**Background**

Food and parts wholesalers want to keep palletised goods in the corner of an existing hall instead of renting a second one. Forklift aisles would waste most of that floor. They need an automated pallet store: a stacker crane that runs in an aisle between pallet racks, with a place to hand pallets in and another to take them out. We expect to build 20 installations a year.

**Goals**

- At least 200 pallet places.
- Pallets of 1200 x 1000 mm (ISO 6780), up to 1500 kg and 1.1 m high with their load.
- 40 pallets an hour in, or 40 out, even at the farthest place.
- Forklift trucks deliver and collect at two separate points, both at the same end of the aisle.
- The load must not fall if the lifting gear fails.
- Service staff reach the hoisting drive, the electrics and the top of the crane without hired lifting equipment.
- Cost to make: at most €300,000 for each installation, without pallets.

**Constraints**

- Floor area 15 x 11 m, including everything that moves. Clear height 15 m.
- Dry indoor hall with a flat concrete slab that takes anchors. The roof and walls carry no load beyond small fittings.
- Supply 400 V three-phase, at most 32 kW.
- We are a steel fabricator and machine builder. We have no roll former, and our lathe turns shafts up to about 0.7 m long. Any special tooling must pay for itself within the first year's 20 installations.

**Design reasoning**

**What the store has to carry**

A full load weighs 14.7 kN. I estimate the shuttle at 300 kg, the carriage at 800 kg and the whole crane at 6.1 t, so 7.6 t travels. Three cases set the sizes: a full load at the top level, a loaded shuttle leaving the carriage there, and the crane running into an end buffer.

**Getting 200 places into 15 x 11 m**

1. **Four pallets deep, four lanes, seven levels, both sides: 224 places.** Six levels give only 192.
   - Telescopic forks reach two deep. They would need eight lanes and 19 m of length.
   - Five lanes, three deep, give 210 places but take 14.9 m of the 15.
2. **One shuttle, carried by the crane.** It leaves the carriage, runs under the stored pallets and lifts one. A shuttle in every channel would mean 56 of them, which the cost aim rules out.
3. **Level pitch 1690 mm.** The beams' undersides lie 267 mm below the next pallet and the shuttle lifts by 25 mm, so 1398 mm stays free. Light barriers at the stations reject loads over 1250 mm.

**A 13 m mast on one rail**

4. **One mast, a 550 x 300 x 10 tube in S355.** Load and shuttle stand 1.33 m ahead of it: 17.7 kN x 1.33 m = 23.5 kN m, or about 10 MPa. A second mast of this tube would add 1.6 t to accelerate.
5. **Four M24 bolts of class 10.9 at each splice.** The buffer stop governs here, with an estimated 175 kN m at the lower splice. The bolt rows are 626 mm apart, which puts 140 kN on each bolt. With prying I estimate 255 kN, against a yield load of 353 mm² x 940 MPa = 332 kN.
6. **Sideways, the head leans on a top rail.** Two floor rails could stand at most 1.2 m apart in this aisle, and 1 mm of floor error would become 11 mm at the head. The roof may carry only small fittings, so five ties between the rack blocks carry a 120 x 120 x 5 tube. Four polyurethane rollers flank it with 2 mm of play.
7. **Hooks under the floor rail's head** hold the crane down when it meets a buffer.

**Lifting a load that hangs out in front**

8. **Two 14 mm ropes** run from a grooved drum over the head to an equaliser. They pull 910 mm behind the load's centre, so the main rollers, 610 mm apart, take 17.7 x 0.91 / 0.61 = 26 kN at each end from load and shuttle, shared by two rollers.
9. **Side rollers 600 mm apart.** The load also lies 190 mm to one side of the ropes, which gives 5.6 kN at each end while hoisting. As the shuttle's last wheels leave the carriage, half its loaded weight stands 775 mm aside: about 8.8 x 0.775 / 0.6 = 11 kN.
10. **Fall arrest.** An overspeed governor trips at 0.7 m/s, above the hoist's 0.52 m/s, and toothed eccentrics grip both guide rails.

**Crossing from carriage to rack**

11. **Eight shuttle wheels in pairs 127 mm apart.** The gap between the rail mouths is 27 mm. A chain links the two wheels at the driven end on each side, so one of them drives across the gap. The mouths are ramped and flared at 8 degrees.
12. **Eccentrics lift the pads by 40 mm.** The pads start 15 mm under the pallet. The dead centres end the stroke, so no end stop is loaded.

**Force needed against force available**

| Axis | Needs | Drive gives |
|---|---|---|
| Travel | 7600 kg x 0.65 m/s² = 4.9 kN | 4.2 kN rated, 7.5 kN peak |
| Hoist | 2600 kg x 9.81 = 25.5 kN | 33.3 kN rated |
| Shuttle run | 1800 kg x 0.5 m/s² = 0.9 kN, plus rolling drag | 1.05 kN rated, 2.1 kN peak |
| Shuttle lift | 14.7 kN x 20 mm = 294 N m | 385 N m rated |
| Transfer lift | 16.2 kN x 20 mm = 324 N m | 450 N m rated |
| Chain conveyors | 115 N m | 188 N m rated |

The run is too short for the travel motor's 2.5 m/s: at 0.65 m/s² the crane peaks near 2.4 m/s even from end to end.

**From the truck to the carriage**

13. **A station on each side of the aisle's mouth,** one for input and one for output. At the input, chains carry the pallet along the station. A roller table then lifts it 15 mm off them and rolls it to a cross conveyor, level with the carriage. The table uses the shuttle's eccentrics, which saves a family of parts.

**Steel that 20 stores a year can pay for**

14. **Racks from stock sections.** Special rolled uprights need a roll set that 20 stores would have to repay. A 100 x 70 channel, sawn and drilled, takes their place; its wall is 5 mm in the lowest length and 4 mm above. An inner upright carries 7 x 14.7 = 103 kN, or 97 MPa at a brace hole, before buckling and the bending from the beams' offset. Its strength isn't shown until I have worked out both; they may ask for a thicker wall.
15. **Box beams of 40 x 80 x 3 in S355.** A rail brings 7.4 kN at 211 mm from the upright: 1.55 kN m, 119 MPa.
16. **Stepped channel rails from two welded angles,** hot-dip galvanised.
17. **A drum shaft in two lengths.** It is 900 mm long and our lathe turns 0.7 m, so the halves are pressed together on a 60 mm spigot and the drum is welded on.
18. **The other main pieces by family.**
    - Plates are laser or plasma cut, and the large ones have their edges broken by hand before coating; bearing seats are machined after welding.
    - Frames are sawn tube, welded and painted. Guide rails are bright-drawn flats, left bare where rollers run.
    - Decks and cabinet are laser-cut sheet, folded where they need edges.
    - The travel wheels and their axles are turned 42CrMo4, with ground journals.
    - Gearmotors, bearings, chains, ropes, safety gear and electrical units are bought.

**Power and signals on three moving bodies**

19. A four-pole busbar beside the floor rail feeds the crane, and a seven-pole conductor rail on the mast feeds the carriage, so no cable trails. The shuttle runs on a 48 V battery that charges aboard the carriage. Failsafe radio links the carriage, shuttle and stations to the safety controller. The travel motor's leads run down a tray on the mast's back; the hoist motor's climb from the cabinet behind the mast.

**Order of assembly**

- Lay the sole plates, floor rail, busbar and end posts.
- Set the base on the rail, bolt on the hooks, then bolt down the lower mast section.
- Lower the carriage over the guide rails before the upper sections close the way.
- Add the other mast sections, head, ladders, winch, decks and cabinet; roll in the shuttle.
- Bolt up the racks and ties, slide the top rail in between its rollers, and set the mast plumb. Until then the mast is guyed.
- Erect the stations, reeve the ropes and lay the cables.

**Service**

- Steps and ladders lead to decks at 1.92, 4.27 and 12.07 m, for the cabinet, winch and head.
- A travel wheel rolls out endwise on its axle once the nose plate and both bearing housings are off; at the driven wheel the gearmotor comes off first.

**Check against the brief**

| Target | Verdict |
|---|---|
| 200 places | Met: 224 |
| 1500 kg | To be tested: the drives suffice, though travel and shuttle run need more than their rated force while accelerating; the uprights' buckling and bending must be worked out first, then racks and crane need a load test |
| Pallets 1200 x 1000 mm | Met: 1228 mm between the rails' lips, and a pitch of 1025 mm in depth |
| Load 1.1 m high | Met: accepted up to 1250 mm |
| 40 pallets an hour | To be tested. Farthest place: 7 s loading, 42 s hoisting, 12 s shuttle run, 4 s lifting = 65 s of the 90 allowed |
| Two hand-over points at one end | Met |
| Load must not fall | To be tested by a drop test |
| Service access | Met for reach; missed for the handrails, which are 140 mm too low |
| 15 x 11 m floor | Met: 13.5 x 9.7 m, with the crane's full sweep and a buffer pressed in |
| 15 m height | Met: 13.71 m |
| Anchored to the slab, roof and walls free | Met; only a reflector and a data link hang on a wall |
| Dry hall | Met: paint or zinc, with bare running faces |
| 400 V, 32 kW | To be tested: hoist and travel together peak near 25.5 kN x 0.52 m/s + 4.9 kN x 2.4 m/s = 25 kW, before losses, charger and conveyors. These must be added up before release; if the sum passes 32 kW, the control must keep the two peaks apart |
| Tooling repaid in a year | Met: no dies, moulds or roll sets |
| €300,000 | Not costed: bought parts, steel and working hours are still to be priced. One shuttle, one mast, stock sections and shared parts serve it |

**Weak spots, and what I must still close**

- The handrails miss the 1100 mm of ISO 14122-3: they are 960 mm high, and the top deck's gate ends at 940 mm. Before release I must work out longer posts, a top rail led round the drum's bearing housing on the middle deck, a gate as high as the raised rail, and how that deck and the cabinet's doors are fitted past them. The model doesn't have these changes yet.
- The ladder has a lifeline but no cage. A cage would strike the racks as the crane travels, so each crane must come with harnesses and a runner that locks on the lifeline; the parts list lacks them so far.
- As a loaded shuttle leaves at the rear lane, the carriage may shift about 11 mm sideways, by estimate. The 27 mm gap allows for it.
- In a buffer stop the sole plates reach an estimated 304 MPa, in S355.
- The screws of the acetal lift slides have no sleeves and may slacken; they need checking at service. This stays open until the slides are drawn with steel sleeves for the screws to clamp on.

design.py (build123d, millimetres) builds the pieces and their assembly, and ends with product, the parts list, where each made piece names the folder of its shop programs. Part 1 of 7:

FILE: design.py
"""Single-mast pallet stacker crane with a carried shuttle, between two rack blocks and two conveyor stations.
x runs along the aisle toward its mouth, y across it; the origin lies on the floor under the middle of the mast."""
import math
from collections import defaultdict, namedtuple
from contextlib import contextmanager
from itertools import product as grid

from build123d import *


BOTH = (-1, 1)


# ---- Patterns
def four(w, h, x=0, y=0):
    return [(x + a * w / 2, y + b * h / 2) for a, b in grid(BOTH, BOTH)]


def pair(w, x=0, y=0):
    return [(x + a * w / 2, y) for a in BOTH]


def around(d, count, start=0):
    return [(d / 2 * math.cos(a), d / 2 * math.sin(a)) for a in (math.radians(start + 360 * k / count) for k in range(count))]


def mirrored(half):
    """The corners of a symmetric outline from those of its +x half."""
    return [*half, *[(-x, y) for x, y in reversed(half)]]


# ---- Sizes: racks and loads
AISLE_Y = 190  # middle of the aisle; the floor rail lies at y = 0
RACK_X, LANE, LANES = 445, 1420, 4  # first line of uprights, pitch and number of lanes
LEVEL_Z, LEVEL, LEVELS = 830, 1690, 7  # underside of the lowest pallet, pitch and number of levels
ROWS = (715, 1665, 2665, 3615, 4720)  # uprights, from the middle of the aisle
BEAM_SIDES = (-1, 1, -1, 1, 1)  # the face of each row that carries the beams: 1 is away from the aisle
UPRIGHT = (100, 70, 5)
UPRIGHT_LENGTHS, FOOT_T = (5440, 5880, 1780), 8  # three lengths that bear on each other
FISH_PLATE, FISH_BOLTS = (80, 160), four(40, 100)
UPRIGHT_WALLS = (UPRIGHT[2], 4, 4)
BEAM, BEAM_GAP = (40, 80, 3), 8  # box beams, so far under the rails
CONNECTOR, BEAM_BOLT_PITCH = (80, 225), 175
BRACKET, BRACKET_LAP, BRACKET_TOE = (UPRIGHT[1] + 20, 55, 4), 70, 30  # a rail bracket reaches so far down the beam's side, and is cut off at this angle
BRACKET_BOLT = 22  # its bolts from the middle
BEAM_L = LANES * LANE + UPRIGHT[0]
CHANNEL, CHANNEL_FROM, STOP_AT = (180, 70, 5), 612, 4840  # height, track and wall at a channel's mouth, and where the channel begins and ends
MOUTH, MOUTH_L, FLARE = (CHANNEL[1], 160, CHANNEL[2]), 50, 8  # at 8 degrees a rail's mouth leads the shuttle in from 7 aside and 7 below
MOUTH_SET = 2.3  # its web leans a little, and is set flush at the guide wheels' height
CHANNEL_START = CHANNEL_FROM + MOUTH_L
GAUGE = 1000  # over the webs at a channel's mouth: the same in the racks and on the carriage
STEP_T, LEDGE, LIP = 4, 115, 25  # the stepped rail: a track for the shuttle, a web, a ledge for the pallets and a lip that guides them
RAIL_BACK = GAUGE / 2 - CHANNEL[2] + STEP_T
TRACK_DROP = CHANNEL[0] - CHANNEL[2]  # from the pallet's underside to the shuttle's track
TRACK_ANGLE, LEDGE_ANGLE = (TRACK_DROP, CHANNEL[1], STEP_T), (LIP + STEP_T, LEDGE + 2 * STEP_T, STEP_T)
CHANNEL_MIDDLE = (CHANNEL_START + STOP_AT) / 2
RAIL_BOLTS = (ROWS[0] + BRACKET_BOLT, ROWS[-1] - BRACKET_BOLT)  # the bolts at the three middle rows are left out
RAIL_BOLT_Z = 30  # above the track, under the shuttle's hubs
STOP_FOOT, STOP_STEM = (115, 95), (45, 205)  # the stepped stop that ends each rail: width and height of its foot and its stem
STOP_T, STOP_LAP = 12, 10  # it stands so far over the rail's web and track, for the weld
RACK_BRACE, TAPPED_BRACE = (30, 25, 2), (30, 25, 4)  # outside and inside the upright's flange
BRACE_PITCH, BRACE_Z, BRACE_LAP, STUB_L = 643, 100, 18, 500
TIE_Z = (6650, 8250, 9820)
PALLET, CARTON, PLACE_PITCH, PLACE_FROM, DEEP = (1200, 1000, 140), (1190, 970, 1030), 1025, 1135, 4
SIGN_Y, SIGN_Z, SIGN_L, SIGN_H, SIGN_SKEW = 1360, 6255, 2490, 680, 500
SIGN_BOLTS = [(AISLE_Y + row, TIE_Z[0]) for row in ROWS[1:4]]  # in the uprights' spare holes
PAYLOAD = 1500  # kg
SHOWN_CHANNEL = (1, 6)  # lane and level of the channel in the near block that is being filled

# ---- Sizes: plate and sheet
PLATE, HEAVY, FLANGE_T, LIGHT, TAPPED, SHEET = 15, 25, 30, 10, 5, 3

# ---- Sizes: floor rail 33E1 to EN 13674-4
RAIL_H, RAIL_HEAD, RAIL_HEAD_H, RAIL_WEB, RAIL_FOOT, RAIL_TOE = 134, 58, 39, 11, 105, 10
SOLE_T, SOLE_PITCH, SOLES, CLIP_Y = 12, 600, 21, 72
SOLE_ANCHOR_Y = 106  # close beside the clips, since the hooks lift the rail when the crane meets a buffer
RAIL_FROM, RAIL_L = -7080, 12210  # from post to post
RAIL_TOP = SOLE_T + RAIL_H
SOLE_X = [RAIL_FROM + RAIL_L / 2 + (k - (SOLES - 1) / 2) * SOLE_PITCH for k in range(SOLES)]
BUSBAR_Y, BUSBAR_H, BUSBAR_SCREW = -190, 60, 42
# The buffers take 0.7 m/s. The safety controller keeps the speed under a braking curve to each end, read from the safety laser and the
# motor's encoder; above it the spring brake closes. The curve counts on 0.65 m/s2, the grip of the one braked wheel: from full speed to 0.7 m/s in 4.5 m.
POST, POST_H, BUFFER_L, BUFFER_Z, BUFFER_BOLTS = (120, 120, 8), 640, 120, 480, [(0, -90), (0, 90)]
TRAVEL = (-5950, 2620)

# ---- Sizes: base
BASE, BASE_Z = (200, 350, 16), 335  # section and height of its middle
WHEEL_X, WHEEL_D, WHEEL_W, HUB_W, WHEEL_BORE = (-870, 2250), 400, 90, 130, 100
AXLE_Z = RAIL_TOP + WHEEL_D / 2
BASE_FROM, BASE_TO = WHEEL_X[0] + 220, WHEEL_X[1] - 220
CHEEK_Y = BASE[0] / 2 + PLATE
CHEEK_LOW, CHEEK_TOP, CHEEK_END = 175, 590, 210
NOSE = CHEEK_END + 2 * PLATE  # from the wheel's axis
NOSE_W, NOSE_BOLTS, HOOK_BOLTS = 330, [(s * 140, z) for s, z in grid(BOTH, (240, 420, 570))], [(66, 200), (66, 280)]
AXLE_SLOT, CHEEK_SEAT = 100, 160.05  # with the nose and both housings off, a wheel rolls out endwise on its axle
LID_SCREWS = four(300, 2 * CHEEK_Y - PLATE, 20)
SIDE_ROLLER_X, ROLLER_SHELF_Z = 172, CHEEK_LOW - HEAVY - 1
SEAT, SEAT_H, SEAT_BOLTS, SPIGOT, SPIGOT_H = 200, 45, four(155, 155), 160, 12  # bearing housing
ROLLER_BEARING, SHOULDER, SEAL, OUTER_SEAL = (80, 140, 33), 95, (95, 125, 12), (70, 90, 8)  # 22216 E; seals to DIN 3760
CAP_RECESS, CAP_BORE = (124, 4), 76
END_PLAY = 0.5  # outlasts the scatter of a welded frame
BEARING_AT = SEAT_H - END_PLAY - ROLLER_BEARING[2]
JOURNAL = CHEEK_Y + BEARING_AT
WHEEL_SEAT, JOURNAL_D, AXLE_END = WHEEL_BORE + 0.09, ROLLER_BEARING[0] + 0.02, CHEEK_Y + SEAT_H + 2  # shrink fit; journals m6
RELIEF = (2, 0.4)  # width and depth of a run-out for the grinding wheel
AXLE_RELIEFS = [(JOURNAL_D, -JOURNAL - RELIEF[0]), (WHEEL_SEAT, HUB_W / 2 - RELIEF[0]), (JOURNAL_D, JOURNAL)]
PAD_Z, FOOT = 680, (790, 460)
FOOT_BOLTS = [(x, s * 195) for x, s in grid(range(-340, 341, 136), BOTH)] + four(680, 110)
FOOT_DOWELS, DOWEL, DOWEL_FITS = [(0, -195), (0, 195)], (16, 55), (15.97, 16.02)  # reamed through both pieces as one; pressed into the lower, and the upper eased to slide
PEDESTAL_X = 375
SIDE_BOX, SIDE_BOX_X, SIDE_BOX_Y, SIDE_BOX_Z = (400, 400, 8), (-100, 450), 500, 625
BOX_WAYS, BASE_STOP_AT = [(-150, 0), (-150, -120)], (140, 125)
BOX_BOLTS = [p for p in grid((-175, 0, 175), repeat=2) if p != (0, 0)]
STEP_Z, HOOP_Z, HOOP_X, STEP_Y, LANDING_POST_X, STEP_LAP = (1220, 1540, 1880), 2265, (140, 425), 325, -65, 100
SENSOR_X, SENSOR_Z = (680, 1650), 320
COLLECTOR_X, COLLECTOR_Z = -330, 280

# ---- Sizes: stud rollers as (diameter, width, stud, grip, collar)
ROLLER_SPACER = (50, 5)  # diameter and thickness of the ring under a main roller
MAIN_ROLLER, SIDE_ROLLER = (90, 35, 30, HEAVY + ROLLER_SPACER[1], 1), (72, 29, 24, HEAVY, 1)  # NUKRE 90 and NUKRE 72
STUD_SEAT, STUD_PITCH = {30: 35, 24: 28}, 1.5  # their eccentric collars set the play by 1.5 and 1 each way; drawn concentric
SIDE_ROLLER_Y = (RAIL_HEAD + SIDE_ROLLER[0]) / 2 + 0.1
STUD_L = {30: 63, 24: 49.5}
IDLE_WHEEL, GUIDE_WHEEL = (120, 40, 20, 12, 27), (50, 20, 12, LIGHT, 1)

# ---- Sizes: mast
MAST, SECTIONS = (550, 300, 10), ("Lower", "Middle", "Upper")  # wall
MAST_Z = (PAD_Z + 2 * FLANGE_T, 5600, 10200, 12870)  # foot, two splices, head
FACE, FLANK = MAST[0] / 2, MAST[1] / 2
DIAPHRAGM_PLAY = 0.9  # it is pushed into one corner of the tube for welding
GUIDE, GUIDE_EDGE, GUIDE_Z = (30, 110), 200, (790, MAST_Z[1], MAST_Z[2], 12680)
SPLICE, SPLICE_W, SPLICE_BOLT, SPLICE_PITCH = (80, 85), 150, 38, 80  # the bolts stand as near the wall as a socket and the weld allow
MAST_PAD, PAD_BOLTS = (440, 240), four(370, 160)
MOUNT_X = -FACE - 2 * HEAVY  # back of the plates that are bolted to the pads
# Under the lowest level the limit trips at -30, the buffer is met at -40 and steel at -140. The loaded carriage at the governor's 0.7 m/s takes 57 of that stroke.
LOW_SHELF_Z, TOP_SHELF_Z, LOW_BUFFER, TOP_BUFFER, LOW_BUFFER_X = 1000, 12695, (125, 200), (100, 50), 440
LADDER_X, LADDER_Y, LADDER_Z, LADDER_L, STILE, RUNG_PITCH, LUG_AT = (-250, 70), 320, 1850, 5400, (30, 50, 2.5), 300, (600, 2700, 5100)
FEED_X, FEED_Z, FEED_L, FEED_H = 85, 850, 11230, 35  # conductor rail on the mast
TRAY, TRAY_L, TRAY_Z = (200, 50, 3), 630, 900
TAPE, TAPE_X, MAGNET_X, MAGNET_Z = (25, 0.3), 120, 147, (1420, 12010)  # the magnets stop the hoist at -30 and 10500
FEED_SCREWS = [FEED_Z + 150 + 1800 * k for k in range(7)]
GOVERNOR_X, GOVERNOR_Y, GOVERNOR_Z, TENSION_Z, GOVERNOR_D, GOVERNOR_H = -130, -290, 12700, 700, 300, 200
GOVERNOR_BOLTS = pair(160, 0, -42)
TENSION_H, TENSION_TRAVEL = 290, (-60, 20)  # the weight hangs in the rope's loop and follows its stretch
LIFELINE_X, LIFELINE_Y, LIFELINE_Z, TERMINAL_L = -130, 385, (1700, 12780), 220  # fall arrest along the ladder, EN 353-1
MAST_STOPS = (4660, 12660)  # emergency stops at the hoist's deck and the top deck

# ---- Sizes: head
HEAD_H, SHEAVE_X, SHEAVE_Z, SHEAVE_D, SHEAVE_W, SHEAVE_R = 500, 232, 13170, 404, 48, 188
ROPE_D, ROPE_Y, ROPE_X = 14, 185, SHEAVE_X + SHEAVE_R
SHEAVE_BEARING = (60, 110, 22)  # 6212-2RS
SHEAVE_PIN_D, SPACER_W = SHEAVE_BEARING[0] - 0.02, ROPE_Y - SHEAVE_W / 2 - FLANK
GUARD_Y = 2 * ROPE_Y - FLANK
GROOVE_R, GROOVE_ANGLE = ROPE_D / 2 + 0.5, 45  # sheave grooves to DIN 15061
GUARD_ROD = 16
GUARD_R = (SHEAVE_D + GUARD_ROD) / 2 + 3  # rods 3 off the rims keep a slack rope in its groove
GUARD_RODS = mirrored([(SHEAVE_X + GUARD_R, 0), (SHEAVE_X, GUARD_R)])
TOP_ROLLER_X, TOP_ROLLER, TOP_POST_H = 385, (35, 180, 50), 50

# ---- Sizes: top rail, on which the mast leans sideways, and the ties that carry it
TOP_RAIL, TOP_RAIL_Z, TOP_RAIL_PLAY = (120, 120, 5), 13420, 2  # section, underside, and play between the top rollers
TOP_ROLLER_Y = (TOP_RAIL[0] + TOP_RAIL_PLAY + TOP_ROLLER[1]) / 2
TOP_RAIL_Y = -TOP_RAIL_PLAY / 2  # the crane is heavier toward +y, so it stands plumb with its -y rollers bearing
TOP_RAIL_SPARE = 200  # past the rollers at each end of the travel
TOP_RAIL_FROM, TOP_RAIL_TO = (reach + s * (TOP_ROLLER_X + TOP_RAIL_SPARE) for s, reach in zip(BOTH, TRAVEL))
AISLE_TIE, AISLE_TIE_SET = (70, 50, 5), 10  # a folded channel across the aisle at each line of uprights; its slots set the rail so far to either side
AISLE_TIE_L, AISLE_TIE_Z = 2 * (ROWS[0] - UPRIGHT[1] / 2 - LIGHT), TOP_RAIL_Z + TOP_RAIL[1] + LIGHT
AISLE_TIE_BOLTS = [(0, AISLE_TIE_Z + AISLE_TIE[1] / 2 + s * BEAM_BOLT_PITCH / 2) for s in BOTH]
AISLE_UPRIGHT_L = UPRIGHT_LENGTHS[2] + 600  # the row at the aisle runs on up to the ties

# ---- Sizes: hoist
DRUM_X, DRUM_Z, DRUM_D, DRUM_BORE, DRUM_L, DRUM_FLANGE = -580, 5345, 400, 366.4, 450, 470
DRUM_CORE, DRUM_SOCKET = 100, (60, 30)  # the shaft inside the drum; it is longer than the lathe, so two lengths are spigoted together
GROOVE_LEAD, GROOVE_TURNS, GROOVE_FROM, GROOVE_START, GROOVE_DEPTH, DEAD_TURNS = 16, 14, 22, 60, 5, 3
GROOVE_FLOOR, GROOVE_FLANK = 7.5, 35
GROOVE_RELIEF, RELIEF_D = (12, 32), DRUM_D - 2 * GROOVE_DEPTH - 1  # the grooves run out here, under the rope clamps
ROPE_END, CLAMP_ANGLES, CLAMP_TOP = (75, 175), (90, 125, 160), DRUM_D / 2 + 24  # angles from the rear over the top
DRUM_R = DRUM_D / 2 - GROOVE_DEPTH + ROPE_D / 2
MOUNT_D, MOUNT_H, MOUNT_SLEEVE = 100, 18, (30, 4)  # gearbox and drum rest on three points: the drum's bearing and two rubber mounts
BED_Z, BED_END, BED_Y, BED_ARM, BED_ARM_Y, OUTRIGGER_X = 5030 - MOUNT_H, -1190, (-285, 600), (80, 120, 8), 100, (-540, -1140)
HOIST_PADS, STAND_Y, DISC_Y = (4880, 5330), -265, 115
DRUM_GUARD, DRUM_GUARD_L, DRUM_GUARD_Y, DRUM_GUARD_BOLTS = (80, 120, 8), 170, 125, [(55, -55), (55, 55)]  # its edge lies 4 under the ropes
HOIST_FEET = pair(600, 150, 160)  # from the output's axis and the case's inner face

# ---- Sizes: bevel gearmotors; x from the output toward the motor, y up, z along the output
TRAVEL_GEAR = dict(x=(-130, 250), y=(-170, 260), width=230, bore=60, key=(18, 11, 140), wheel=100, offset=130, motor=270, top=945, face=200)
HOIST_GEAR = dict(x=(-200, 500), y=(-315, 215), width=320, bore=80, key=(22, 14, 250), wheel=178, offset=230, motor=360, top=1160, face=260)

# ---- Sizes: platforms and cabinet
DECK_Z, DECK_FROM, DECK_Y, DECK_L, SHORT_DECK_L, TOE_H = (1920, 4270, 12070), -420, (-340, 720), 1250, 740, 190
BEARER, BEARER_Y, JOIST, JOIST_FROM, MIDDLE_JOIST_X, PAD_DROP = (60, 120, 4), 100, (60, 40, 3), 150, -1190, 135
HANDRAIL, HANDRAIL_H, KNEE_H = (40, 40, 2), 960, 570
POST_INSET = 30
POST_Y = (DECK_Y[0] + POST_INSET, DECK_Y[1] - POST_INSET)
CABLE_SLOT, ROOF_SLOT = (-1150, -660, -235, -165), (-1060, -960, -95, -45)
CABINET, CABINET_X, CABINET_Y, SKIN = (1180, 500, 1760), -1025, -325, 2  # its middle along the aisle, and its back
CABINET_FEET, BACK_RAIL = four(1040, 160, CABINET_X, 20), (60, 40, 6)
BACKPLATE_SCREWS, BACKPLATE_Y = four(1020, 1500, 0, CABINET[2] / 2), CABINET_Y + SKIN + BACK_RAIL[1] + TAPPED
HINGE_Z, HINGE_D, HINGE_L = (250, 1500), 16, 50
GATE_POST_Y, EARTH_AT = 255, (-470, 180)
DOOR_W, PANEL_W = 440, 300  # the doors swing clear of the handrail; a screwed panel at the mast's end carries the controls
DOORS_X, CONTROLS_U = CABINET_X - PANEL_W / 2, (PANEL_W - CABINET[0]) / 2
CONTROLS = {"Signal lamp": (CONTROLS_U + 40, 1250), "Emergency stop": (CONTROLS_U - 40, 1250)}
GATE_W, GATE_H, GATE_BAR, GATE_Z = 410, 450, 30, 490  # the top deck's gate

# ---- Sizes: carriage, as it stands at the station
CONVEYOR_Z, LOAD_X = LEVEL_Z, 1330
TRACK_Z = CONVEYOR_Z - TRACK_DROP
CARRIAGE_CHANNEL, CARRIAGE_RAIL_L = (MOUTH[1], *CHANNEL[1:]), 1070
BED_TOP = TRACK_Z - CHANNEL[2] - PLATE  # the rails lie on packers, so that their mouths can dip
FRAME, FRAME_X, FRAME_Z, ARM_Y = (180, 100, 8), (520, 700), (230, 1650), 465  # arms and posts from the middle of the aisle
ARM_END, ARM_TIP_Z, ARM_WEB, SHELF_OUT, TIP, TIP_TOP, RIB_X = 1950, 450, 8, 110, (100, 100, 6), 752, (760, 1060, 1500, 1820)
SIDE_X, SIDE_Y, SIDE_Z = 160, 205, 900  # the roller plates: back edge, inner face, lower edge
MAIN_ROLLER_X = (FACE - MAIN_ROLLER[0] / 2, FACE + GUIDE[0] + MAIN_ROLLER[0] / 2)
LUG_X, LUG_TONGUE, LUG_PLAY = FACE + GUIDE[0] + 0.5, 40, 0.5  # a side roller's lug: its face, half the height of its tongue, and its play in the top's notch
MAIN_ROLLER_Z, SIDE_ROLLER_Z = (970, 1580), (1105, FRAME_Z[1] + PLATE + LUG_TONGUE)  # the load lies beside the ropes, so the side rollers are far apart: the upper lugs stand on the top
BUSH_D, BUSH_FLANGE, BUSH_T, BUSH_BOLTS = 96, 120, 12, four(92, 92)  # the rollers behind the guide rails come out with their bushes
CATCH_Z, CATCH_X, CATCH_H, TRIP_X, TRIP_Z, TRIP_BAR = 1275, (235, 420), 124, 385, 1305, 16
CATCH_BOLTS = four(240, 80, 327, CATCH_Z)
PAWL_L, PAWL_R, PAWL_DROOP, PAWL_HEEL = 7, 77, 82, 20  # a toothed eccentric; it meets the rail 4.5 degrees under its pivot, and locks itself from a friction of 0.1
CATCH_TURN = PAWL_DROOP - math.degrees(math.acos((TRIP_X - FACE - GUIDE[0] - PAWL_R) / PAWL_L))
RAIL_SCREW, RAIL_SCREW_V = 12, (440, 510)  # from the back of the web, and from the middle of the rail
STRIKER_Z, EQUALISER_Z, CLEVIS_TOP = 1255, 1740, 1800
HOIST = (LOW_SHELF_Z + PLATE + LOW_BUFFER[1] - STRIKER_Z, TOP_SHELF_Z - TOP_BUFFER[1] - CLEVIS_TOP)
PANEL_Z, CABLE_WAY = 830, (495, 1370)
PANEL_SCREWS = [(AISLE_Y + s * ARM_Y, z) for s, z in grid(BOTH, (880, 1240, 1600))]
LATCH_V, LATCH_Z = -365, TRACK_Z - 101  # from the middle of the shuttle
OVERHANG_V, LOAD_EYE = 545, (AISLE_Y, 875)  # two eyes look up past the load's ends, and one looks at the pallet

# ---- Sizes: chain conveyors; chains to ISO 606
Chain = namedtuple("Chain", "pitch high roller inside wide teeth")
CHAIN_12B, CHAIN_08B = Chain(19.05, 16, 12.07, 11.7, 20, 17), Chain(12.7, 11.8, 8.51, 7.75, 14.5, 18)  # teeth: of the sprockets used with it
CHAIN_PITCH, CHAIN_H, CHAIN_ROLLER, CHAIN_INSIDE, _, TEETH = CHAIN_12B
SPROCKET_R = TEETH * CHAIN_PITCH / math.tau
SPROCKET_Z = CONVEYOR_Z - CHAIN_H / 2 - SPROCKET_R
STRAND_GAUGE, STRAND_GAP, IDLER_Y, DRIVE_Y, DRIVE_Z = 1080, 20, 510, 420, CONVEYOR_Z - 280
TAKE_UP, STATION_DROP = 8, 15  # the end idlers' travel each way; the station's chains lie lower, and its transfer lifts a pallet to the others
SHAFT_D, HUB_KEY, MOTOR_KEY, UNIT_BOLTS, UNIT_T = 30, (8, 7, 28), (8, 7, 50), pair(116.5), 15  # keys to DIN 6885; two-bolt bearing units to ISO 3228
BEVEL_W, BEVEL_BOLTS, BEVEL_ARM, BEND_Z = 140, pair(70, 0, -100), 175, CONVEYOR_Z - 115
GUIDE_BAR, STRIP_RIB, STRIP_SCREWS = (2 * STRAND_GAP, 25, 5), (CHAIN_INSIDE - 1, 3), [(0, -150), (0, 150)]  # a channel holds the strip whose rib carries the chain's rollers
CARRIAGE_LOOP = [((AISLE_Y - IDLER_Y, SPROCKET_Z), 1), ((AISLE_Y + IDLER_Y, SPROCKET_Z), 1), ((DRIVE_Y + 2 * SPROCKET_R, BEND_Z), -1), ((DRIVE_Y, DRIVE_Z), 1), ((DRIVE_Y - 2 * SPROCKET_R, BEND_Z), -1)]
CROSS_SPAN, STATION_SPAN, STATION_GAUGE, OVERHANG = 123 * CHAIN_PITCH, 149 * CHAIN_PITCH, 880, 78
STATION_X, STATION_Y, LEG, LEG_H, LEG_FROM = 600, 3660, (60, 60, 4), CONVEYOR_Z - 60, 205
CROSS_Z, STRETCHER_Z, MEMBER = SPROCKET_Z - 100, 200, (*LEG[:2], 6)
SIDE_LOW, SIDE_TOP, STATION_SIDE = CONVEYOR_Z - 200, CONVEYOR_Z - 6, STATION_GAUGE / 2 + STRAND_GAP + LIGHT  # edges of the side plates, and the outer face of a station's
LEG_HEAD, LEG_HEAD_Z, LEG_HEAD_PITCH = (210, 6), (480, 570, 715), 150  # the bracket on each leg: width and thickness; its tip, shoulders and top
LEG_HEAD_BOLTS = pair(LEG_HEAD_PITCH, 0, 675)
CROSS_LEG, LEG_PAIR = (40, 40, 3), 450
LEG_PAIR_AT = (CROSS_SPAN / 2, CROSS_SPAN / 2 + LEG_HEAD_PITCH)  # the close pair of legs, from the drive of the input and of the output conveyor
SIDE_COVER, SIDE_COVER_Z, SIDE_COVER_L, SIDE_COVER_GAP = (170, 25, 3), 725, 1190, 100
LEAD_GUIDE, LEAD_GUIDE_L, LEAD_GUIDE_X = (50, 70, 5), 340, (1700, 2100)
MAIN_LEG, MAIN_LEG_H, STRUT_REACH, KNEE_REACH = (100, 100, 4), 680, 510, 240
TRANSFER_BAY, BASE_BEAM_Z, TIE_BEAM_Z, MIDDLE_RAIL_Z, GUIDE_POST_X = 1420, 100, 300, 400, (2300, 3190)
STATION_LEG_X = (LOAD_X - TRANSFER_BAY / 2, LOAD_X + TRANSFER_BAY / 2, 3360)
TORQUE_ARM_L, TORQUE_ARM_DROP = (TRANSFER_BAY - LEG[0]) / 2 - 20 * CHAIN_PITCH, -BEVEL_BOLTS[0][1]  # from a gearmotor's axis to the beam that takes its torque
STATION_DRIVE_X, STATION_DRIVE_Z, HANGER_W = STATION_LEG_X[2] - LEG[0] / 2 - TORQUE_ARM_L, 320, 180
STATION_DRIVE = (STATION_DRIVE_X - STATION_X, STATION_DRIVE_Z + STATION_DROP - SPROCKET_Z)
STATION_LOOP = [((0, 0), 1), ((STATION_SPAN, 0), 1), ((STATION_DRIVE[0] + 2 * SPROCKET_R, BEND_Z - SPROCKET_Z), -1), (STATION_DRIVE, 1), ((STATION_DRIVE[0] - 2 * SPROCKET_R, BEND_Z - SPROCKET_Z), -1)]
STATION_BOX, STATION_BOX_X, STATION_BOX_SCREWS = (500, 230, 300), 2630, four(536, 24)  # it hangs under a middle rail, its door flush with the legs
BARRIER_X, BARRIER, BARRIER_W, BARRIER_L, BARRIER_H = 3640, (80, 80, 4), 1060, 1380, 715
GAUGE_POST_X, GAUGE_POST_Y, GAUGE_POST_H, TRIPOD, BRACE = 1980, 630, 2730, 380, (25, 25, 2)
PROP_Y, PROP_REACH, STATION_PALLET_X = 630, BARRIER_H + BARRIER[0] / 2 - FOOT_T, (2770, 2540)  # the pallets stand clear of the transfers
LOAD_LIMIT = 1250  # a taller load breaks the third eye's beam and is sent back; the racks pass 1400
GAUGE_POST, GAUGE_EYES, GAUGE_STOP_Z = (*HANDRAIL[:2], TAPPED), (1250, 1950, CONVEYOR_Z - STATION_DROP + LOAD_LIMIT - FOOT_T, 2620), 1450
SIDE_GUIDE, SIDE_GUIDE_Y, INNER_GUIDE_X = (50, 120, 6), 520, 1960  # guides and stops stand 68 above the highest conveying level
INNER_STOP_X, OUTER_STOP_X, STOP_TOP = LOAD_X - PALLET[0] / 2 - 10, STATION_X + STATION_SPAN + OVERHANG, FOOT_T + LEG_H + SIDE_GUIDE[1]

# ---- Sizes: shuttle
SHUTTLE_U, SHUTTLE_V, SHUTTLE_Z, WALL_T, RIB_U = 410, 520, (7, 150), 12, 290
WHEEL_V, GUIDE_V, GUIDE_Z_UP = (415 - 10 * CHAIN_08B.pitch, 415), 492, 100
WHEEL_HUB, RUN_CHAIN_AT = 7, 10.5  # a chain on each side links the two wheels at the driven end, so one of them drives in any gap or step
RUN_Z, RUN_U = IDLE_WHEEL[0] / 2, SHUTTLE_U + IDLE_WHEEL[4]
WHEEL_KEY_U = RUN_U + 10
GUIDE_U = GAUGE / 2 - CHANNEL[2] - GUIDE_WHEEL[0] / 2 - 2
CAM_V, CAM_Z, THROW, CAM_U, CAM_W, CAM_BEARING = 40 * CHAIN_PITCH / 2, 86, 20, 304, 32, (80, 110, 16)  # 61916-2RS
CAM_KEY_U, SPACER_TUBE = CAM_U + 15, (34, 1.5)
TIE_V, TIE_ROD_Z, TIE_D, SLIDE_T, SLIDE_SLOT, SLIDE_SPARE = 490, 56, 24, 20, 24.4, 1.5  # the dead centres end the stroke, not the slots
WEB_U, PAD_TOP, PAD_T, PAD_V = RIB_U + WALL_T + SLIDE_T + 0.5, 160, 8, 480  # the cover passes 22 under a stored pallet, which may sag 20, ISO 8611
LINK_U, GEAR_U, GEAR_W, GEAR_L = -215, 190, 80, 182
FLOOR_Z = SHUTTLE_Z[0] + TAPPED
COVER_SCREWS = [(u, s * (SHUTTLE_V + LIGHT / 2)) for u, s in grid((-270, 270), BOTH)]
SLIDE_SCREWS, SLIDE_SINK = [(0, 27), (0, 130)], (12, 7)
FASCIA = {"Signal lamp": (-245, 120), "Antenna": (-165, 120), "Emergency stop": (-90, 120), "Ethernet socket": (40, 120), "Pallet sensor": (150, 120), "Limit sensor": (230, 120)}
BUMPER, BUMPER_BACK, BUMPER_U, BUMPER_Z, BUMPER_SCREWS = (80, 110, 50), 11, 440, 77, [(0, -35), (0, 35)]
BOARD, BOARD_AT, BOARD_HOLES, STANDOFF_H = (70, 100), (-150, 150), four(60, 90), 10
BOARD_PLUGS, PLUG_ROW, SUPPLY_PLUG, RADIO_PLUG = {"Signal lamp": -24, "Emergency stop": -8, "Pallet sensor": 8, "Limit sensor": 24}, 28, (0, -42), (0, 42)
RUN = STOP_AT - SHUTTLE_V - LIGHT - BUMPER[2]  # 50 past the deepest place

# ---- Sizes: transfers, which share the shuttle's eccentrics
TRANSFER_Z, TRANSFER_GEAR_U = BASE_BEAM_Z + TORQUE_ARM_DROP - CAM_Z, 100
ROLLER, ROLLER_PITCH, ROLLERS, ROLLER_HEAD, SPINDLE_BEARING = (89, 3, 545), 13 * CHAIN_08B.pitch, 5, 56, (20, 42, 12)  # tube, wall and half length; 6004-2RS
SPINDLE_V, SPINDLE_BEARING_V, ROLLER_CHAIN_V = (-550, 610), (-534, 580), (592, 567)
ROLLER_U = [((ROLLERS - 1) / 2 - k) * ROLLER_PITCH for k in range(ROLLERS)]
ROLLER_Z = CONVEYOR_Z - 2 * THROW - ROLLER[0] / 2 - TRANSFER_Z  # raised, the rollers are level with the cross conveyor
TABLE_TUBE, TABLE_WEB_H, TABLE_POST_Z, STRINGER_Z = (40, 40, 4), 80, (130, ROLLER_Z - 21.5), ROLLER_Z - 110
TABLE_U = WEB_U + WALL_T + TABLE_TUBE[0] / 2
STRINGER_U = (TABLE_U, ROLLER_PITCH / 2, -TABLE_U)
ROLLER_DRIVE_ANGLE, ROLLER_MOTOR_V, ROLLER_MOTOR_BOLTS = -120, 540, around(100, 4, 45)  # the gearmotor lies one roller pitch from the first roller
ROLLER_MOTOR_AT = Vector(ROLLER_U[0], ROLLER_Z) + Vector(ROLLER_PITCH, 0).rotate(Axis.Z, ROLLER_DRIVE_ANGLE)

# ---- Sizes: electrical units as (width, height, depth), each with two ears for M5
UNITS = {"Main switch": (110, 130, 110), "Circuit breaker": (105, 160, 90), "Safety contactor": (70, 120, 140), "Line filter": (110, 300, 160),
         "Regenerative unit": (200, 470, 260), "Hoist inverter": (200, 470, 260), "Travel inverter": (135, 400, 260), "Control supply": (85, 125, 130),
         "Shuttle charger": (120, 250, 130), "Safety controller": (280, 145, 130), "Network switch": (55, 130, 105), "Terminal strip": (300, 60, 90),
         "Braking resistor": (360, 110, 280), "Filter fan": (220, 220, 40), "Beacon": (70, 70, 20), "Distance laser": (130, 80, 125), "Data link": (110, 110, 190),
         "Limit switch": (25, 60, 40), "Limit magnet": (22, 60, 47), "Branch breaker": (54, 90, 70), "Barcode reader": (25, 90, 60), "Feed collector": (25, 90, 110), "Busbar collector": (120, 60, 110),
         "Carriage box": (300, 300, 120), "Base terminals": (200, 120, 60), "Light barrier": (24, 50, 35), "Latch solenoid": (60, 80, 80), "Charging plate": (50, 100, 20),
         "Stop box": (68, 68, 55), "Access point": (90, 140, 35), "Switch handle": (76, 76, 25), "Flat sensor": (30, 50, 14),
         "Battery": (310, 200, 120), "Shuttle controller": (120, 170, 70), "Radio module": (60, 80, 35), "Charging brush": (40, 90, 25)}
CABINET_LAYOUT = {"Main switch": [(-440, 1480)], "Circuit breaker": [(-290, 1480)], "Safety contactor": [(-180, 1480), (-85, 1480)], "Branch breaker": [(-12, 1480), (-400, 330)], "Control supply": [(70, 1480)],
                  "Safety controller": [(280, 1480)], "Network switch": [(470, 1480)], "Line filter": [(-440, 950)], "Regenerative unit": [(-240, 950)],
                  "Hoist inverter": [(0, 950)], "Travel inverter": [(210, 950)], "Shuttle charger": [(410, 950)], "Terminal strip": [(-130, 330)]}
SHUTTLE_LAYOUT = {"Battery": (-30, -60), "Shuttle controller": (210, -55), "Radio module": (-150, -270)}
BRUSH_AT = (-60, -450)
MAINS_LINK = 18  # three single cores of 16 mm2 for 90 C, bundled, from the main switch to the regenerative unit

# ---- Materials and finishes
S235, S355, DC01 = "mild steel S235", "structural steel S355", "steel DC01"
C45, CRMO = "steel C45", "alloy steel 42CrMo4"
YELLOW, NAVY, BLACK, DARK, GREY, WHITE = "#e6e619 paint", "#1d2447 paint", "black paint", "#34363a paint", "#b4b5b0 paint", "#e8e8e4 paint"
MOTOR_GREY, BRIGHT, ZINC = "#474d54 paint", "bright steel", "zinc steel"
CLEAR = {3: 3.4, 4: 4.5, 5: 5.5, 6: 6.6, 8: 9, 10: 11, 12: 13.5, 16: 17.5, 20: 22, 24: 26}  # ISO 273, medium
PITCH = {3: 0.5, 4: 0.7, 5: 0.8, 6: 1, 8: 1.25, 10: 1.5, 12: 1.75, 16: 2, 20: 2.5, 24: 3, 30: 3.5}
HEXAGON = {5: (8, 3.5, 4.7), 6: (10, 4, 5.2), 8: (13, 5.3, 6.8), 10: (16, 6.4, 8.4), 12: (18, 7.5, 10.8), 16: (24, 10, 14.8), 20: (30, 12.5, 18), 24: (36, 15, 21.5), 30: (46, 18.7, 25.6)}  # across flats, head, nut
X, Y, Z = Vector(1, 0, 0), Vector(0, 1, 0), Vector(0, 0, 1)
ON = (Align.CENTER, Align.CENTER, Align.MIN)

# ---- The list of pieces
PIECES = {}


def title(function):
    return function.__name__[5:].replace("_", " ").capitalize()


def made(material, finish, **more):
    def enter(function):
        PIECES[title(function)] = {"folder": function.__name__[5:], "material": material, "finish": finish, **more}
        return function
    return enter


def bought(what, finish, grams, material="steel", **more):
    def enter(function):
        PIECES[title(function)] = {"bought": what, "material": material, "finish": finish, "grams": grams, **more}
        return function
    return enter


def thread(d, start, end, male=False, pitch=None):
    return {"male": male, "d": d, "pitch": pitch or PITCH[d], "from": list(start), "to": list(end)}


# ---- Sketches and features that the pieces share
def outline(*corners, radius=0, plane=Plane.XY):
    """A closed outline through the corners, all rounded alike."""
    turn = sum(a[0] * b[1] - a[1] * b[0] for a, b in zip(corners, corners[1:] + corners[:1]))
    with BuildSketch(plane) as s:
        Polygon(*(corners if turn > 0 else corners[::-1]), align=None)
        if radius:
            fillet(s.vertices(), radius)
    return s.sketch


def oblong(x0, x1, y0, y1, radius=0, plane=Plane.XY):
    return outline((x0, y0), (x1, y0), (x1, y1), (x0, y1), radius=radius, plane=plane)


def centred(w, h, radius=0, plane=Plane.XY):
    return oblong(-w / 2, w / 2, -h / 2, h / 2, radius, plane)


def hollow(w, h, wall):
    """Rectangular hollow section to EN 10219."""
    with BuildSketch() as s:
        RectangleRounded(w, h, 2 * wall)
        RectangleRounded(w - 2 * wall, h - 2 * wall, wall, mode=Mode.SUBTRACT)
    return s.sketch


def channel(w, h, wall):
    return outline((-w / 2, 0), (w / 2, 0), (w / 2, h), (w / 2 - wall, h), (w / 2 - wall, wall), (wall - w / 2, wall), (wall - w / 2, h), (-w / 2, h))


def angle_section(w, h, wall):
    return outline((0, 0), (w, 0), (w, wall), (wall, wall), (wall, h), (0, h))


def ring(d, bore=0, z=0, x=0, y=0):
    with BuildSketch(Plane((x, y, z))) as s:
        Circle(d / 2)
        if bore:
            Circle(bore / 2, mode=Mode.SUBTRACT)
    return s.sketch


def half_section(*steps, edge=0.5):
    """The section of a turned piece through (diameter, z), its outer corners chamfered."""
    points = [Vector(d / 2, z) for d, z in steps]
    turn = sum(a.cross(b).Z for a, b in zip(points, points[1:] + points[:1]))
    corners = []
    for before, p, after in zip(points[-1:] + points, points, points[1:] + points[:1]):
        a, b = (p - before).normalized(), (after - p).normalized()
        outer = edge and p.X > 0 and a.cross(b).Z * math.copysign(1, turn) > 0.99
        corners += [p - a * edge, p + b * edge] if outer else [p]
    return outline(*[(c.X, c.Y) for c in corners], plane=Plane.XZ)


def folded(t, *corners, plane=Plane.XY):
    """The section of folded sheet: one face runs through the corners, the metal lies to its left; inside radius t."""
    points = [Vector(c) for c in corners]
    ways = [(b - a).normalized() for a, b in zip(points, points[1:])]
    lefts = [Z.cross(w) for w in ways]
    other = [p + (a + b) * (t / (1 + a.dot(b))) for p, a, b in zip(points, lefts[:1] + lefts, lefts + lefts[-1:])]
    with BuildSketch(plane) as s:
        Polygon(*[(p.X, p.Y) for p in points + other[::-1]], align=None)
        for p, q, a, b in zip(points[1:], other[1:], ways, ways[1:]):
            for corner, radius in zip((p, q), (2 * t, t) if a.cross(b).Z > 0 else (t, 2 * t)):
                fillet(s.vertices().sort_by_distance(corner)[0], radius)
    return s.sketch


def holes(d, points, plane=Plane.XY, depth=1500):
    """Holes square to the plane, depth to either side of it."""
    with Locations(plane):
        with Locations(*points):
            Cylinder(d / 2, 2 * depth, mode=Mode.SUBTRACT)


def screw_and_access_holes(d, width, points):
    """Cap screws clamp a tube's -x wall alone; their heads and the key pass the other wall."""
    for s, hole in zip(BOTH, (CLEAR[d], 1.5 * d + 3)):
        holes(hole, points, Plane.YZ.offset(s * width / 2), width / 2)


def slots(d, play, points, rotation=0, plane=Plane.XY):
    """Long holes in which a screw can be set by play to either side."""
    with BuildSketch(plane) as s:
        with Locations(*points):
            SlotCenterToCenter(2 * play, d, rotation=rotation)
    window(s.sketch)


def window(sketch, depth=1500):
    extrude(sketch, depth, both=True, mode=Mode.SUBTRACT)


def block(x0, x1, y0, y1, z0, z1, radius=0, mode=Mode.ADD):
    extrude(oblong(x0, x1, y0, y1, radius, Plane.XY.offset(z0)), z1 - z0, mode=mode)


# ---- Standard fasteners
def make_bolt(d, length):
    """ISO 4017."""
    with BuildPart() as p:
        with BuildSketch():
            RegularPolygon(HEXAGON[d][0] / 2, 6, major_radius=False)
        extrude(amount=HEXAGON[d][1])
        extrude(ring(d), -length)
    return p.part


def make_nut(d):
    """ISO 4032."""
    with BuildPart() as p:
        with BuildSketch():
            RegularPolygon(HEXAGON[d][0] / 2, 6, major_radius=False)
            Circle(d / 2, mode=Mode.SUBTRACT)
        extrude(amount=HEXAGON[d][2])
    return p.part


def key_socket(across, z, depth):
    with BuildSketch(Plane.XY.offset(z)) as s:
        RegularPolygon(across / 2, 6, major_radius=False)
    extrude(s.sketch, -depth, mode=Mode.SUBTRACT)


def make_cap_screw(d, length):
    """ISO 4762."""
    head, key = {3: (5.5, 2.5), 4: (7, 3), 5: (8.5, 4), 6: (10, 5), 8: (13, 6), 10: (16, 8), 12: (18, 10)}[d]
    with BuildPart() as p:
        extrude(ring(head), d)
        extrude(ring(d), -length)
        key_socket(key, d, 0.55 * d)
    return p.part


def make_set_screw(d, length):
    """ISO 4026."""
    with BuildPart() as p:
        extrude(ring(d), -length)
        chamfer(p.edges().sort_by(Axis.Z)[0], 0.1 * d)
        key_socket(d / 2, 0, 0.4 * d)
    return p.part


# ---- Racks
def beam_z(level):
    return LEVEL_Z + level * LEVEL - TRACK_DROP - STEP_T - BEAM_GAP - BEAM[1] / 2


def lane_x(lane):
    return RACK_X - LANE / 2 - lane * LANE


def upright_z(part):
    return FOOT_T + sum(UPRIGHT_LENGTHS[:part])


def upright_part(z):
    return (z > upright_z(1)) + (z > upright_z(2))


def upright_parts(row):
    """The two rows at the aisle are one length taller."""
    return 3 if row < 2 else 2


def beam_bolts(part):
    """Across and up one length of an upright's web: a bolt above and a bolt below each beam."""
    return [(0, beam_z(k) + s * BEAM_BOLT_PITCH / 2) for k, s in grid(range(LEVELS), BOTH) if upright_part(beam_z(k)) == part]


def fish_bolts(part, splices=(1, 2)):
    return [(x, upright_z(k) + z) for k, (x, z) in grid(splices, FISH_BOLTS) if upright_part(upright_z(k) + z) == part]


def brace_nodes(parts=3):
    """The heights at which the zigzag turns."""
    return range(BRACE_Z, upright_z(parts), BRACE_PITCH)

@made(S235, YELLOW)
def make_rack_foot():
    with BuildPart() as p:
        extrude(centred(200, 130, 8), FOOT_T)
        holes(CLEAR[12], pair(156))
    return p.part


def upright(part, length=0, tie_bolts=()):
    """Drilled alike in both flanges, so that it fits every row."""
    low = upright_z(part)
    with BuildPart() as p:
        extrude(channel(*UPRIGHT[:2], UPRIGHT_WALLS[part]), length or UPRIGHT_LENGTHS[part])
        for d, points in ((12, [*beam_bolts(part), *tie_bolts]), (10, fish_bolts(part))):
            if points:
                holes(CLEAR[d], [(x, z - low) for x, z in points], Plane.XZ)
        for d, heights in ((CLEAR[8], brace_nodes()), (8, TIE_Z)):
            if points := [(UPRIGHT[1] / 2, z - low) for z in heights if upright_part(z) == part]:
                holes(d, points, Plane.YZ)
    return p.part


@made(S355, NAVY)
def make_fish_plate():
    """Bolted across the joint of two lengths of an upright."""
    with BuildPart() as p:
        extrude(centred(*FISH_PLATE), LIGHT)
        holes(10, FISH_BOLTS)
    return p.part


@made(S355, NAVY)
def make_lower_upright():
    return upright(0)


@made(S355, NAVY)
def make_upper_upright():
    return upright(1)


@made(S355, NAVY)
def make_top_upright():
    return upright(2)


@made(S355, NAVY)
def make_aisle_upright():
    """The top length in the row at the aisle, which carries an aisle tie."""
    return upright(2, AISLE_UPRIGHT_L, AISLE_TIE_BOLTS)


def tube(section, length):
    with BuildPart() as p:
        extrude(hollow(*section), length)
    return p.part


def mitred(section, length, start, end):
    """A tube whose cuts lean by these angles; each rises toward +x."""
    with BuildPart() as p:
        extrude(hollow(*section), length + section[0], both=True)
        split(bisect_by=Plane((0, 0, 0), z_dir=Z.rotate(Axis.Y, -start)))
        split(bisect_by=Plane((0, 0, length), z_dir=Z.rotate(Axis.Y, -end)), keep=Keep.BOTTOM)
    return p.part


def rack_brace(span, tapped=False, bolts=2):
    """A channel whose web is bolted to the uprights' flanges."""
    with BuildPart() as p:
        extrude(Pos(0, 0, -BRACE_LAP) * channel(*(TAPPED_BRACE if tapped else RACK_BRACE)), round(span) + 2 * BRACE_LAP)
        holes(8 if tapped else CLEAR[8], [(0, 0), (0, span)][:bolts], Plane.XZ)
    return p.part


DIAGONAL = math.hypot(ROWS[1] - ROWS[0], BRACE_PITCH)


@made(S235, NAVY)
def make_rack_diagonal():
    return rack_brace(DIAGONAL)


@made(S235, NAVY)
def make_tapped_diagonal():
    return rack_brace(DIAGONAL, tapped=True)


@made(S235, NAVY)
def make_diagonal_stub():
    """The zigzag of a short frame ends level with its uprights."""
    return rack_brace(STUB_L, tapped=True, bolts=1)


@made(S235, NAVY)
def make_rack_strut():
    return rack_brace(ROWS[1] - ROWS[0], tapped=True)


@made(S235, NAVY)
def make_inner_row_tie():
    return rack_brace(ROWS[2] - ROWS[1])


@made(S235, NAVY)
def make_outer_row_tie():
    return rack_brace(ROWS[4] - ROWS[3])


@made(S355, NAVY)
def make_rack_beam():
    return tube(BEAM, BEAM_L)


@made(S355, NAVY)
def make_beam_connector():
    """Welded across a beam at each upright; its two bolts make the stiff corner that keeps the block upright along the aisle."""
    with BuildPart() as p:
        extrude(centred(*CONNECTOR), LIGHT)
        holes(12, [(0, s * BEAM_BOLT_PITCH / 2) for s in BOTH])
    return p.part


@made(S235, NAVY)
def make_aisle_tie():
    """Joins the two blocks over the aisle, with a connector welded to each end; the top rail hangs in its slots"""
    w, h, t = AISLE_TIE
    with BuildPart() as p:
        extrude(folded(t, (-w / 2, h), (-w / 2, 0), (w / 2, 0), (w / 2, h), plane=Plane.XZ), AISLE_TIE_L / 2, both=True)
        slots(CLEAR[12], AISLE_TIE_SET, [(0, TOP_RAIL_Y - AISLE_Y + s * BEAM_BOLT_PITCH / 2) for s in BOTH], 90)
    return p.part


@made(S355, NAVY)
def make_top_rail():
    """The top rollers run on its two sides, which are left bare; a connector is welded onto it under each tie"""
    return tube(TOP_RAIL, TOP_RAIL_TO - TOP_RAIL_FROM)


BRACKET_L = TRACK_DROP + BEAM_GAP + BRACKET_LAP


@made(S235, NAVY)
def make_rail_bracket():
    """Welded to a beam, z downward: the rail's ledge rests on its end, and the rail's web is bolted to its back."""
    with BuildPart() as p:
        extrude(channel(*BRACKET), BRACKET_L)
        split(bisect_by=Plane((0, 0, BRACKET_L), z_dir=Z.rotate(Axis.X, -BRACKET_TOE)), keep=Keep.BOTTOM)
        holes(8, pair(2 * BRACKET_BOLT, 0, TRACK_DROP - STEP_T - RAIL_BOLT_Z), Plane.XZ)
    return p.part


@made(S355, ZINC)
def make_channel_rail():
    """Web and track. It is drilled alike from both ends, and fits either side of a lane."""
    with BuildPart() as p:
        extrude(angle_section(*TRACK_ANGLE), CHANNEL_MIDDLE - CHANNEL_START, both=True)
        holes(CLEAR[8], [(STEP_T + RAIL_BOLT_Z, s * (y - CHANNEL_MIDDLE)) for y, s in grid(RAIL_BOLTS, BOTH)], Plane.XZ)
    return p.part


@made(S355, ZINC)
def make_rail_ledge():
    """Ledge and lip. It is stitch-welded from below onto the rail's web, between the brackets."""
    with BuildPart() as p:
        extrude(angle_section(*LEDGE_ANGLE), CHANNEL_MIDDLE - CHANNEL_START, both=True)
    return p.part


def mouth_way(hand):
    """The rail's direction, seen from its mouth."""
    slope = hand * math.tan(math.radians(FLARE))
    return Vector(slope, slope, 1).normalized()


def rail_mouth(hand):
    """An angle, sawn askew: welded to a rail's end, its foot is a ramp and its web flares. The seam is ground flush."""
    way = mouth_way(hand)
    with BuildPart() as p:
        extrude(angle_section(*MOUTH), 2 * MOUTH_L, both=True)
        split(bisect_by=Plane((0, 0, 0), z_dir=way))
        split(bisect_by=Plane(way * MOUTH_L, z_dir=way), keep=Keep.BOTTOM)
    return p.part


@made(S355, ZINC)
def make_left_channel_mouth():
    return rail_mouth(1)


@made(S355, ZINC)
def make_right_channel_mouth():
    return rail_mouth(-1)


@made(S355, YELLOW)
def make_channel_stop():
    """Welded across the rail's web and track: the wide foot meets the shuttle's bumper, and the stem stands behind the last pallet."""
    (wide, shoulder), (narrow, top) = STOP_FOOT, STOP_STEM
    with BuildPart() as p:
        extrude(outline((-STOP_LAP, -STOP_LAP), (wide, -STOP_LAP), STOP_FOOT, (narrow, shoulder), STOP_STEM, (-STOP_LAP, top), radius=STOP_LAP), STOP_T)
    return p.part


@made(DC01, YELLOW)
def make_sign_board():
    with BuildPart() as p:
        extrude(outline((0, 0), (SIGN_L, 0), (SIGN_L + SIGN_SKEW, SIGN_H), (SIGN_SKEW, SIGN_H), radius=5), SHEET)
        slots(CLEAR[8], 3, [(y - SIGN_Y, z - SIGN_Z) for y, z in SIGN_BOLTS])
    return p.part


@bought("plastic pallet 1200 x 1000, ISO 6780", "#2b93e0 plastic", 22000, "HDPE", prop=True)
def make_pallet():
    with BuildPart() as p:
        Box(*PALLET, align=ON)
        for s in BOTH:
            window(oblong(s * 70, s * 460, 25, 100, plane=Plane.XZ))
            window(oblong(s * 70, s * 370, 25, 100, plane=Plane.YZ))
    return p.part


@bought("corrugated pallet carton, empty", "#cf9455 paint", 15000, "card", prop=True)
def make_carton():
    with BuildPart() as p:
        Box(*CARTON, align=ON)
        Box(*(size - 14 for size in CARTON), align=ON, mode=Mode.SUBTRACT)
    return p.part


# ---- Bearings, seals, keys and rollers
def turned(*steps, edge=0.5):
    with BuildPart() as p:
        revolve(half_section(*steps, edge=edge))
    return p.part


def sleeve(bore, d, width, edge=0.5):
    return turned((bore, 0), (d, 0), (d, width), (bore, width), edge=edge)


def inner_ring(bore, d, width):
    """The inner ring, with the rolling elements as a rib."""
    land, race = bore + 0.3 * (d - bore), bore + 0.8 * (d - bore)
    return turned((bore, 0), (land, 0), (land, 0.2 * width), (race, 0.2 * width), (race, 0.8 * width), (land, 0.8 * width), (land, width), (bore, width), edge=0)


def outer_ring(bore, d, width):
    land, race, a, b = bore + 0.6 * (d - bore), bore + 0.8 * (d - bore) + 0.06, 0.2 * width - 0.03, 0.8 * width + 0.03
    return turned((land, 0), (d, 0), (d, width), (land, width), (land, b), (race, b), (race, a), (land, a), edge=0)


@bought("spherical roller bearing 22216 E, 80 x 140 x 33", BRIGHT, 1200)
def make_roller_bearing_inner_ring():
    return inner_ring(*ROLLER_BEARING)


@bought("spherical roller bearing 22216 E, 80 x 140 x 33", BRIGHT, 900)
def make_roller_bearing_outer_ring():
    return outer_ring(*ROLLER_BEARING)


@bought("sealed ball bearing 6212-2RS, 60 x 110 x 22", BRIGHT, 430)
def make_sheave_bearing_inner_ring():
    return inner_ring(*SHEAVE_BEARING)


@bought("sealed ball bearing 6212-2RS, 60 x 110 x 22", BRIGHT, 360)
def make_sheave_bearing_outer_ring():
    return outer_ring(*SHEAVE_BEARING)


@bought("sealed ball bearing 61916-2RS, 80 x 110 x 16", BRIGHT, 220)
def make_cam_bearing_inner_ring():
    return inner_ring(*CAM_BEARING)


@bought("sealed ball bearing 61916-2RS, 80 x 110 x 16", BRIGHT, 180)
def make_cam_bearing_outer_ring():
    return outer_ring(*CAM_BEARING)


def lip_seal(bore, d, width):
    return turned((bore + 4, 0), (d, 0), (d, width), (d - 4, width), (d - 4, 2), (bore + 8, 2), (bore + 6, width - 1), (bore, width - 1), (bore, width - 3), edge=0)


@bought("rotary shaft seal 95 x 125 x 12", "black rubber", 70, "rubber NBR")
def make_inner_seal():
    return lip_seal(*SEAL)


@bought("rotary shaft seal 70 x 90 x 8", "black rubber", 30, "rubber NBR")
def make_outer_seal():
    return lip_seal(*OUTER_SEAL)


def key_depth(key):
    return {8: 4, 18: 7, 22: 9}[key[0]]


def parallel_key(width, height, length):
    with BuildPart() as p:
        with BuildSketch(Plane.XZ):
            SlotOverall(length, width, rotation=90)
        extrude(amount=-height)
    return p.part


def keyway(shaft, key, *middles, tight=0):
    """Closed keyways in the +y side of a shaft."""
    with BuildSketch(Plane.XZ.offset(key_depth(key) - shaft / 2)) as s:
        with Locations(*[(0, z) for z in middles]):
            SlotOverall(key[2], key[0] - tight, rotation=90)
    extrude(s.sketch, -key[1], mode=Mode.SUBTRACT)


def key_top(shaft, key):
    return shaft / 2 - key_depth(key) + key[1] + 0.3


def keyed_bore(shaft, key, y=0):
    holes(shaft, [(0, y)])
    window(oblong(-key[0] / 2, key[0] / 2, y, y + key_top(shaft, key)))


@bought("parallel key DIN6885 A 8 x 7 x 28", BRIGHT, 10)
def make_hub_key():
    return parallel_key(*HUB_KEY)


@bought("parallel key DIN6885 A 8 x 7 x 50", BRIGHT, 21)
def make_motor_key():
    return parallel_key(*MOTOR_KEY)


@bought("parallel key DIN6885 A 18 x 11 x 140", BRIGHT, 210)
def make_axle_key():
    return parallel_key(*TRAVEL_GEAR["key"])


@bought("parallel key DIN6885 A 22 x 14 x 250", BRIGHT, 595)
def make_drum_key():
    return parallel_key(*HOIST_GEAR["key"])


WASHERS = {"Small washer": (30, 8, 4), "Wheel washer": (48, 12, 6), "Pin washer": (90, 16, LIGHT), "Shaft washer": (110, 20, LIGHT)}  # diameter, bolt, thickness


def washer(d, bolt, t):
    with BuildPart() as p:
        extrude(ring(d, CLEAR[bolt]), t)
    return p.part


@made(S235, ZINC)
def make_small_washer():
    return washer(*WASHERS["Small washer"])


@made(S235, ZINC)
def make_wheel_washer():
    return washer(*WASHERS["Wheel washer"])


@made(S235, ZINC)
def make_pin_washer():
    return washer(*WASHERS["Pin washer"])


@made(S235, ZINC)
def make_shaft_washer():
    return washer(*WASHERS["Shaft washer"])


def stud_length(stud, grip):
    return STUD_L.get(stud, grip + HEXAGON[stud][2] + 3)


def stud_thread(size):
    return [thread(size[2], (0, 0, -size[3]), (0, 0, -stud_length(*size[2:4])), True, STUD_PITCH if size[2] in STUD_SEAT else None)]


def roller_stud(d, width, stud, grip, collar):
    """The face of the plate is z = 0; the rolling elements are part of the stud."""
    core, top, tip = stud + 14, collar + width, -stud_length(stud, grip)
    seat = [(stud, 1 - grip), (STUD_SEAT[stud], 1 - grip), (STUD_SEAT[stud], 0)] if stud in STUD_SEAT else [(stud, 0)]
    return turned((0, tip), (stud, tip), *seat, (core + 6, 0), (core + 6, collar + 2), (core, collar + 2), (core, top - 2), (core + 6, top - 2), (core + 6, top), (0, top), edge=0)


def roller_section(d, width, stud, grip, collar):
    core, top = stud + 14.06, collar + width
    return half_section((core + 7, collar), (d - 2, collar), (d, collar + 1), (d, top - 1), (d - 2, top), (core + 7, top), (core + 7, top - 2.05), (core, top - 2.05), (core, collar + 2.05), (core + 7, collar + 2.05), edge=0)


def roller_ring(*size):
    with BuildPart() as p:
        revolve(roller_section(*size))
    return p.part


@bought("stud track roller bearing NUKRE 90 with cylindrical tread", BRIGHT, 800, threads=stud_thread(MAIN_ROLLER))
def make_main_roller_stud():
    return roller_stud(*MAIN_ROLLER)


@bought("stud track roller bearing NUKRE 90 with cylindrical tread", "blackened steel", 1200)
def make_main_roller():
    return roller_ring(*MAIN_ROLLER)


@bought("hexagon nut for a roller stud of 30, fine thread", ZINC, 230, threads=[thread(30, (0, 0, 0), (0, 0, HEXAGON[30][2]), pitch=STUD_PITCH)])
def make_main_roller_nut():
    return make_nut(MAIN_ROLLER[2])


@bought("hexagon nut for a roller stud of 24, fine thread", ZINC, 115, threads=[thread(24, (0, 0, 0), (0, 0, HEXAGON[24][2]), pitch=STUD_PITCH)])
def make_side_roller_nut():
    return make_nut(SIDE_ROLLER[2])


@bought("stud track roller bearing NUKRE 72 with cylindrical tread", BRIGHT, 420, threads=stud_thread(SIDE_ROLLER))
def make_side_roller_stud():
    return roller_stud(*SIDE_ROLLER)


@bought("stud track roller bearing NUKRE 72 with cylindrical tread", "blackened steel", 600)
def make_side_roller():
    return roller_ring(*SIDE_ROLLER)


@bought("polyurethane wheel 120 x 40 with ball bearings on a stud", BRIGHT, 600, threads=stud_thread(IDLE_WHEEL))
def make_idle_wheel_stud():
    return roller_stud(*IDLE_WHEEL)


@bought("polyurethane wheel 120 x 40 with ball bearings on a stud", "#5a3a22 plastic", 2100)
def make_idle_wheel():
    return roller_ring(*IDLE_WHEEL)


@bought("polyurethane guide roller 50 x 20 with ball bearings on a stud", BRIGHT, 110, threads=stud_thread(GUIDE_WHEEL))
def make_guide_wheel_stud():
    return roller_stud(*GUIDE_WHEEL)


@bought("polyurethane guide roller 50 x 20 with ball bearings on a stud", "#5a3a22 plastic", 120)
def make_guide_wheel():
    return roller_ring(*GUIDE_WHEEL)


@bought("polyurethane guide wheel 180 x 50 with ball bearings, bore 35", BRIGHT, 600)
def make_top_roller_hub():
    bore, _, w = TOP_ROLLER
    return turned((bore, 0), (50, 0), (50, 6), (66, 6), (66, w - 6), (50, w - 6), (50, w), (bore, w), edge=0)


@bought("polyurethane guide wheel 180 x 50 with ball bearings, bore 35", "#26262a plastic", 4500)
def make_top_roller():
    _, d, w = TOP_ROLLER
    return turned((54, 3), (120, 3), (126, 0), (d - 12, 0), (d, 6), (d, w - 6), (d - 12, w), (126, w), (120, w - 3), (54, w - 3), (54, w - 5.95), (66.06, w - 5.95), (66.06, 5.95), (54, 5.95), edge=0)


@bought("oval flanged ball bearing unit with set screws, shaft 30, bolts 116.5 apart", MOTOR_GREY, 760, "cast iron")
def make_bearing_unit():
    with BuildPart() as p:
        with BuildSketch():
            Ellipse(71, 36)
            Circle(40)
        extrude(amount=UNIT_T)
        extrude(ring(76), 31)
        revolve(half_section((0, 0), (44, 0), (44, 9.95), (52.06, 9.95), (52.06, 26.05), (44, 26.05), (44, 31), (0, 31), edge=0), mode=Mode.SUBTRACT)
        holes(11.5, UNIT_BOLTS)
    return p.part


INSERT_SCREW, SPROCKET_SCREW = (35.5, 6), (10.2, 16)  # height and length of the set screws
INSERT_FROM = 2  # above the unit's foot


@bought("oval flanged ball bearing unit with set screws, shaft 30, bolts 116.5 apart", BRIGHT, 200, threads=[thread(6, (20, 0, INSERT_SCREW[0]), (SHAFT_D / 2, 0, INSERT_SCREW[0]))])
def make_bearing_insert():
    with BuildPart() as p:
        revolve(half_section((SHAFT_D, INSERT_FROM), (40, INSERT_FROM), (40, 10), (52, 10), (52, 26), (40, 26), (40, 40), (SHAFT_D, 40), edge=0))
        holes(6, [(0, INSERT_SCREW[0])], Plane.YZ.offset(20), 8)
    return p.part


# ---- Chains and sprockets
IDLER = (2 * SPROCKET_R + 9, 11, 16, LIGHT, STRAND_GAP - 5.5)


def pitch_radius(size):
    return size.teeth * size.pitch / math.tau


def tooth_gaps(size=CHAIN_12B, z=0, depth=40):
    holes(size.roller + 0.8, around(2 * pitch_radius(size), size.teeth, 90), Plane.XY.offset(z), depth)
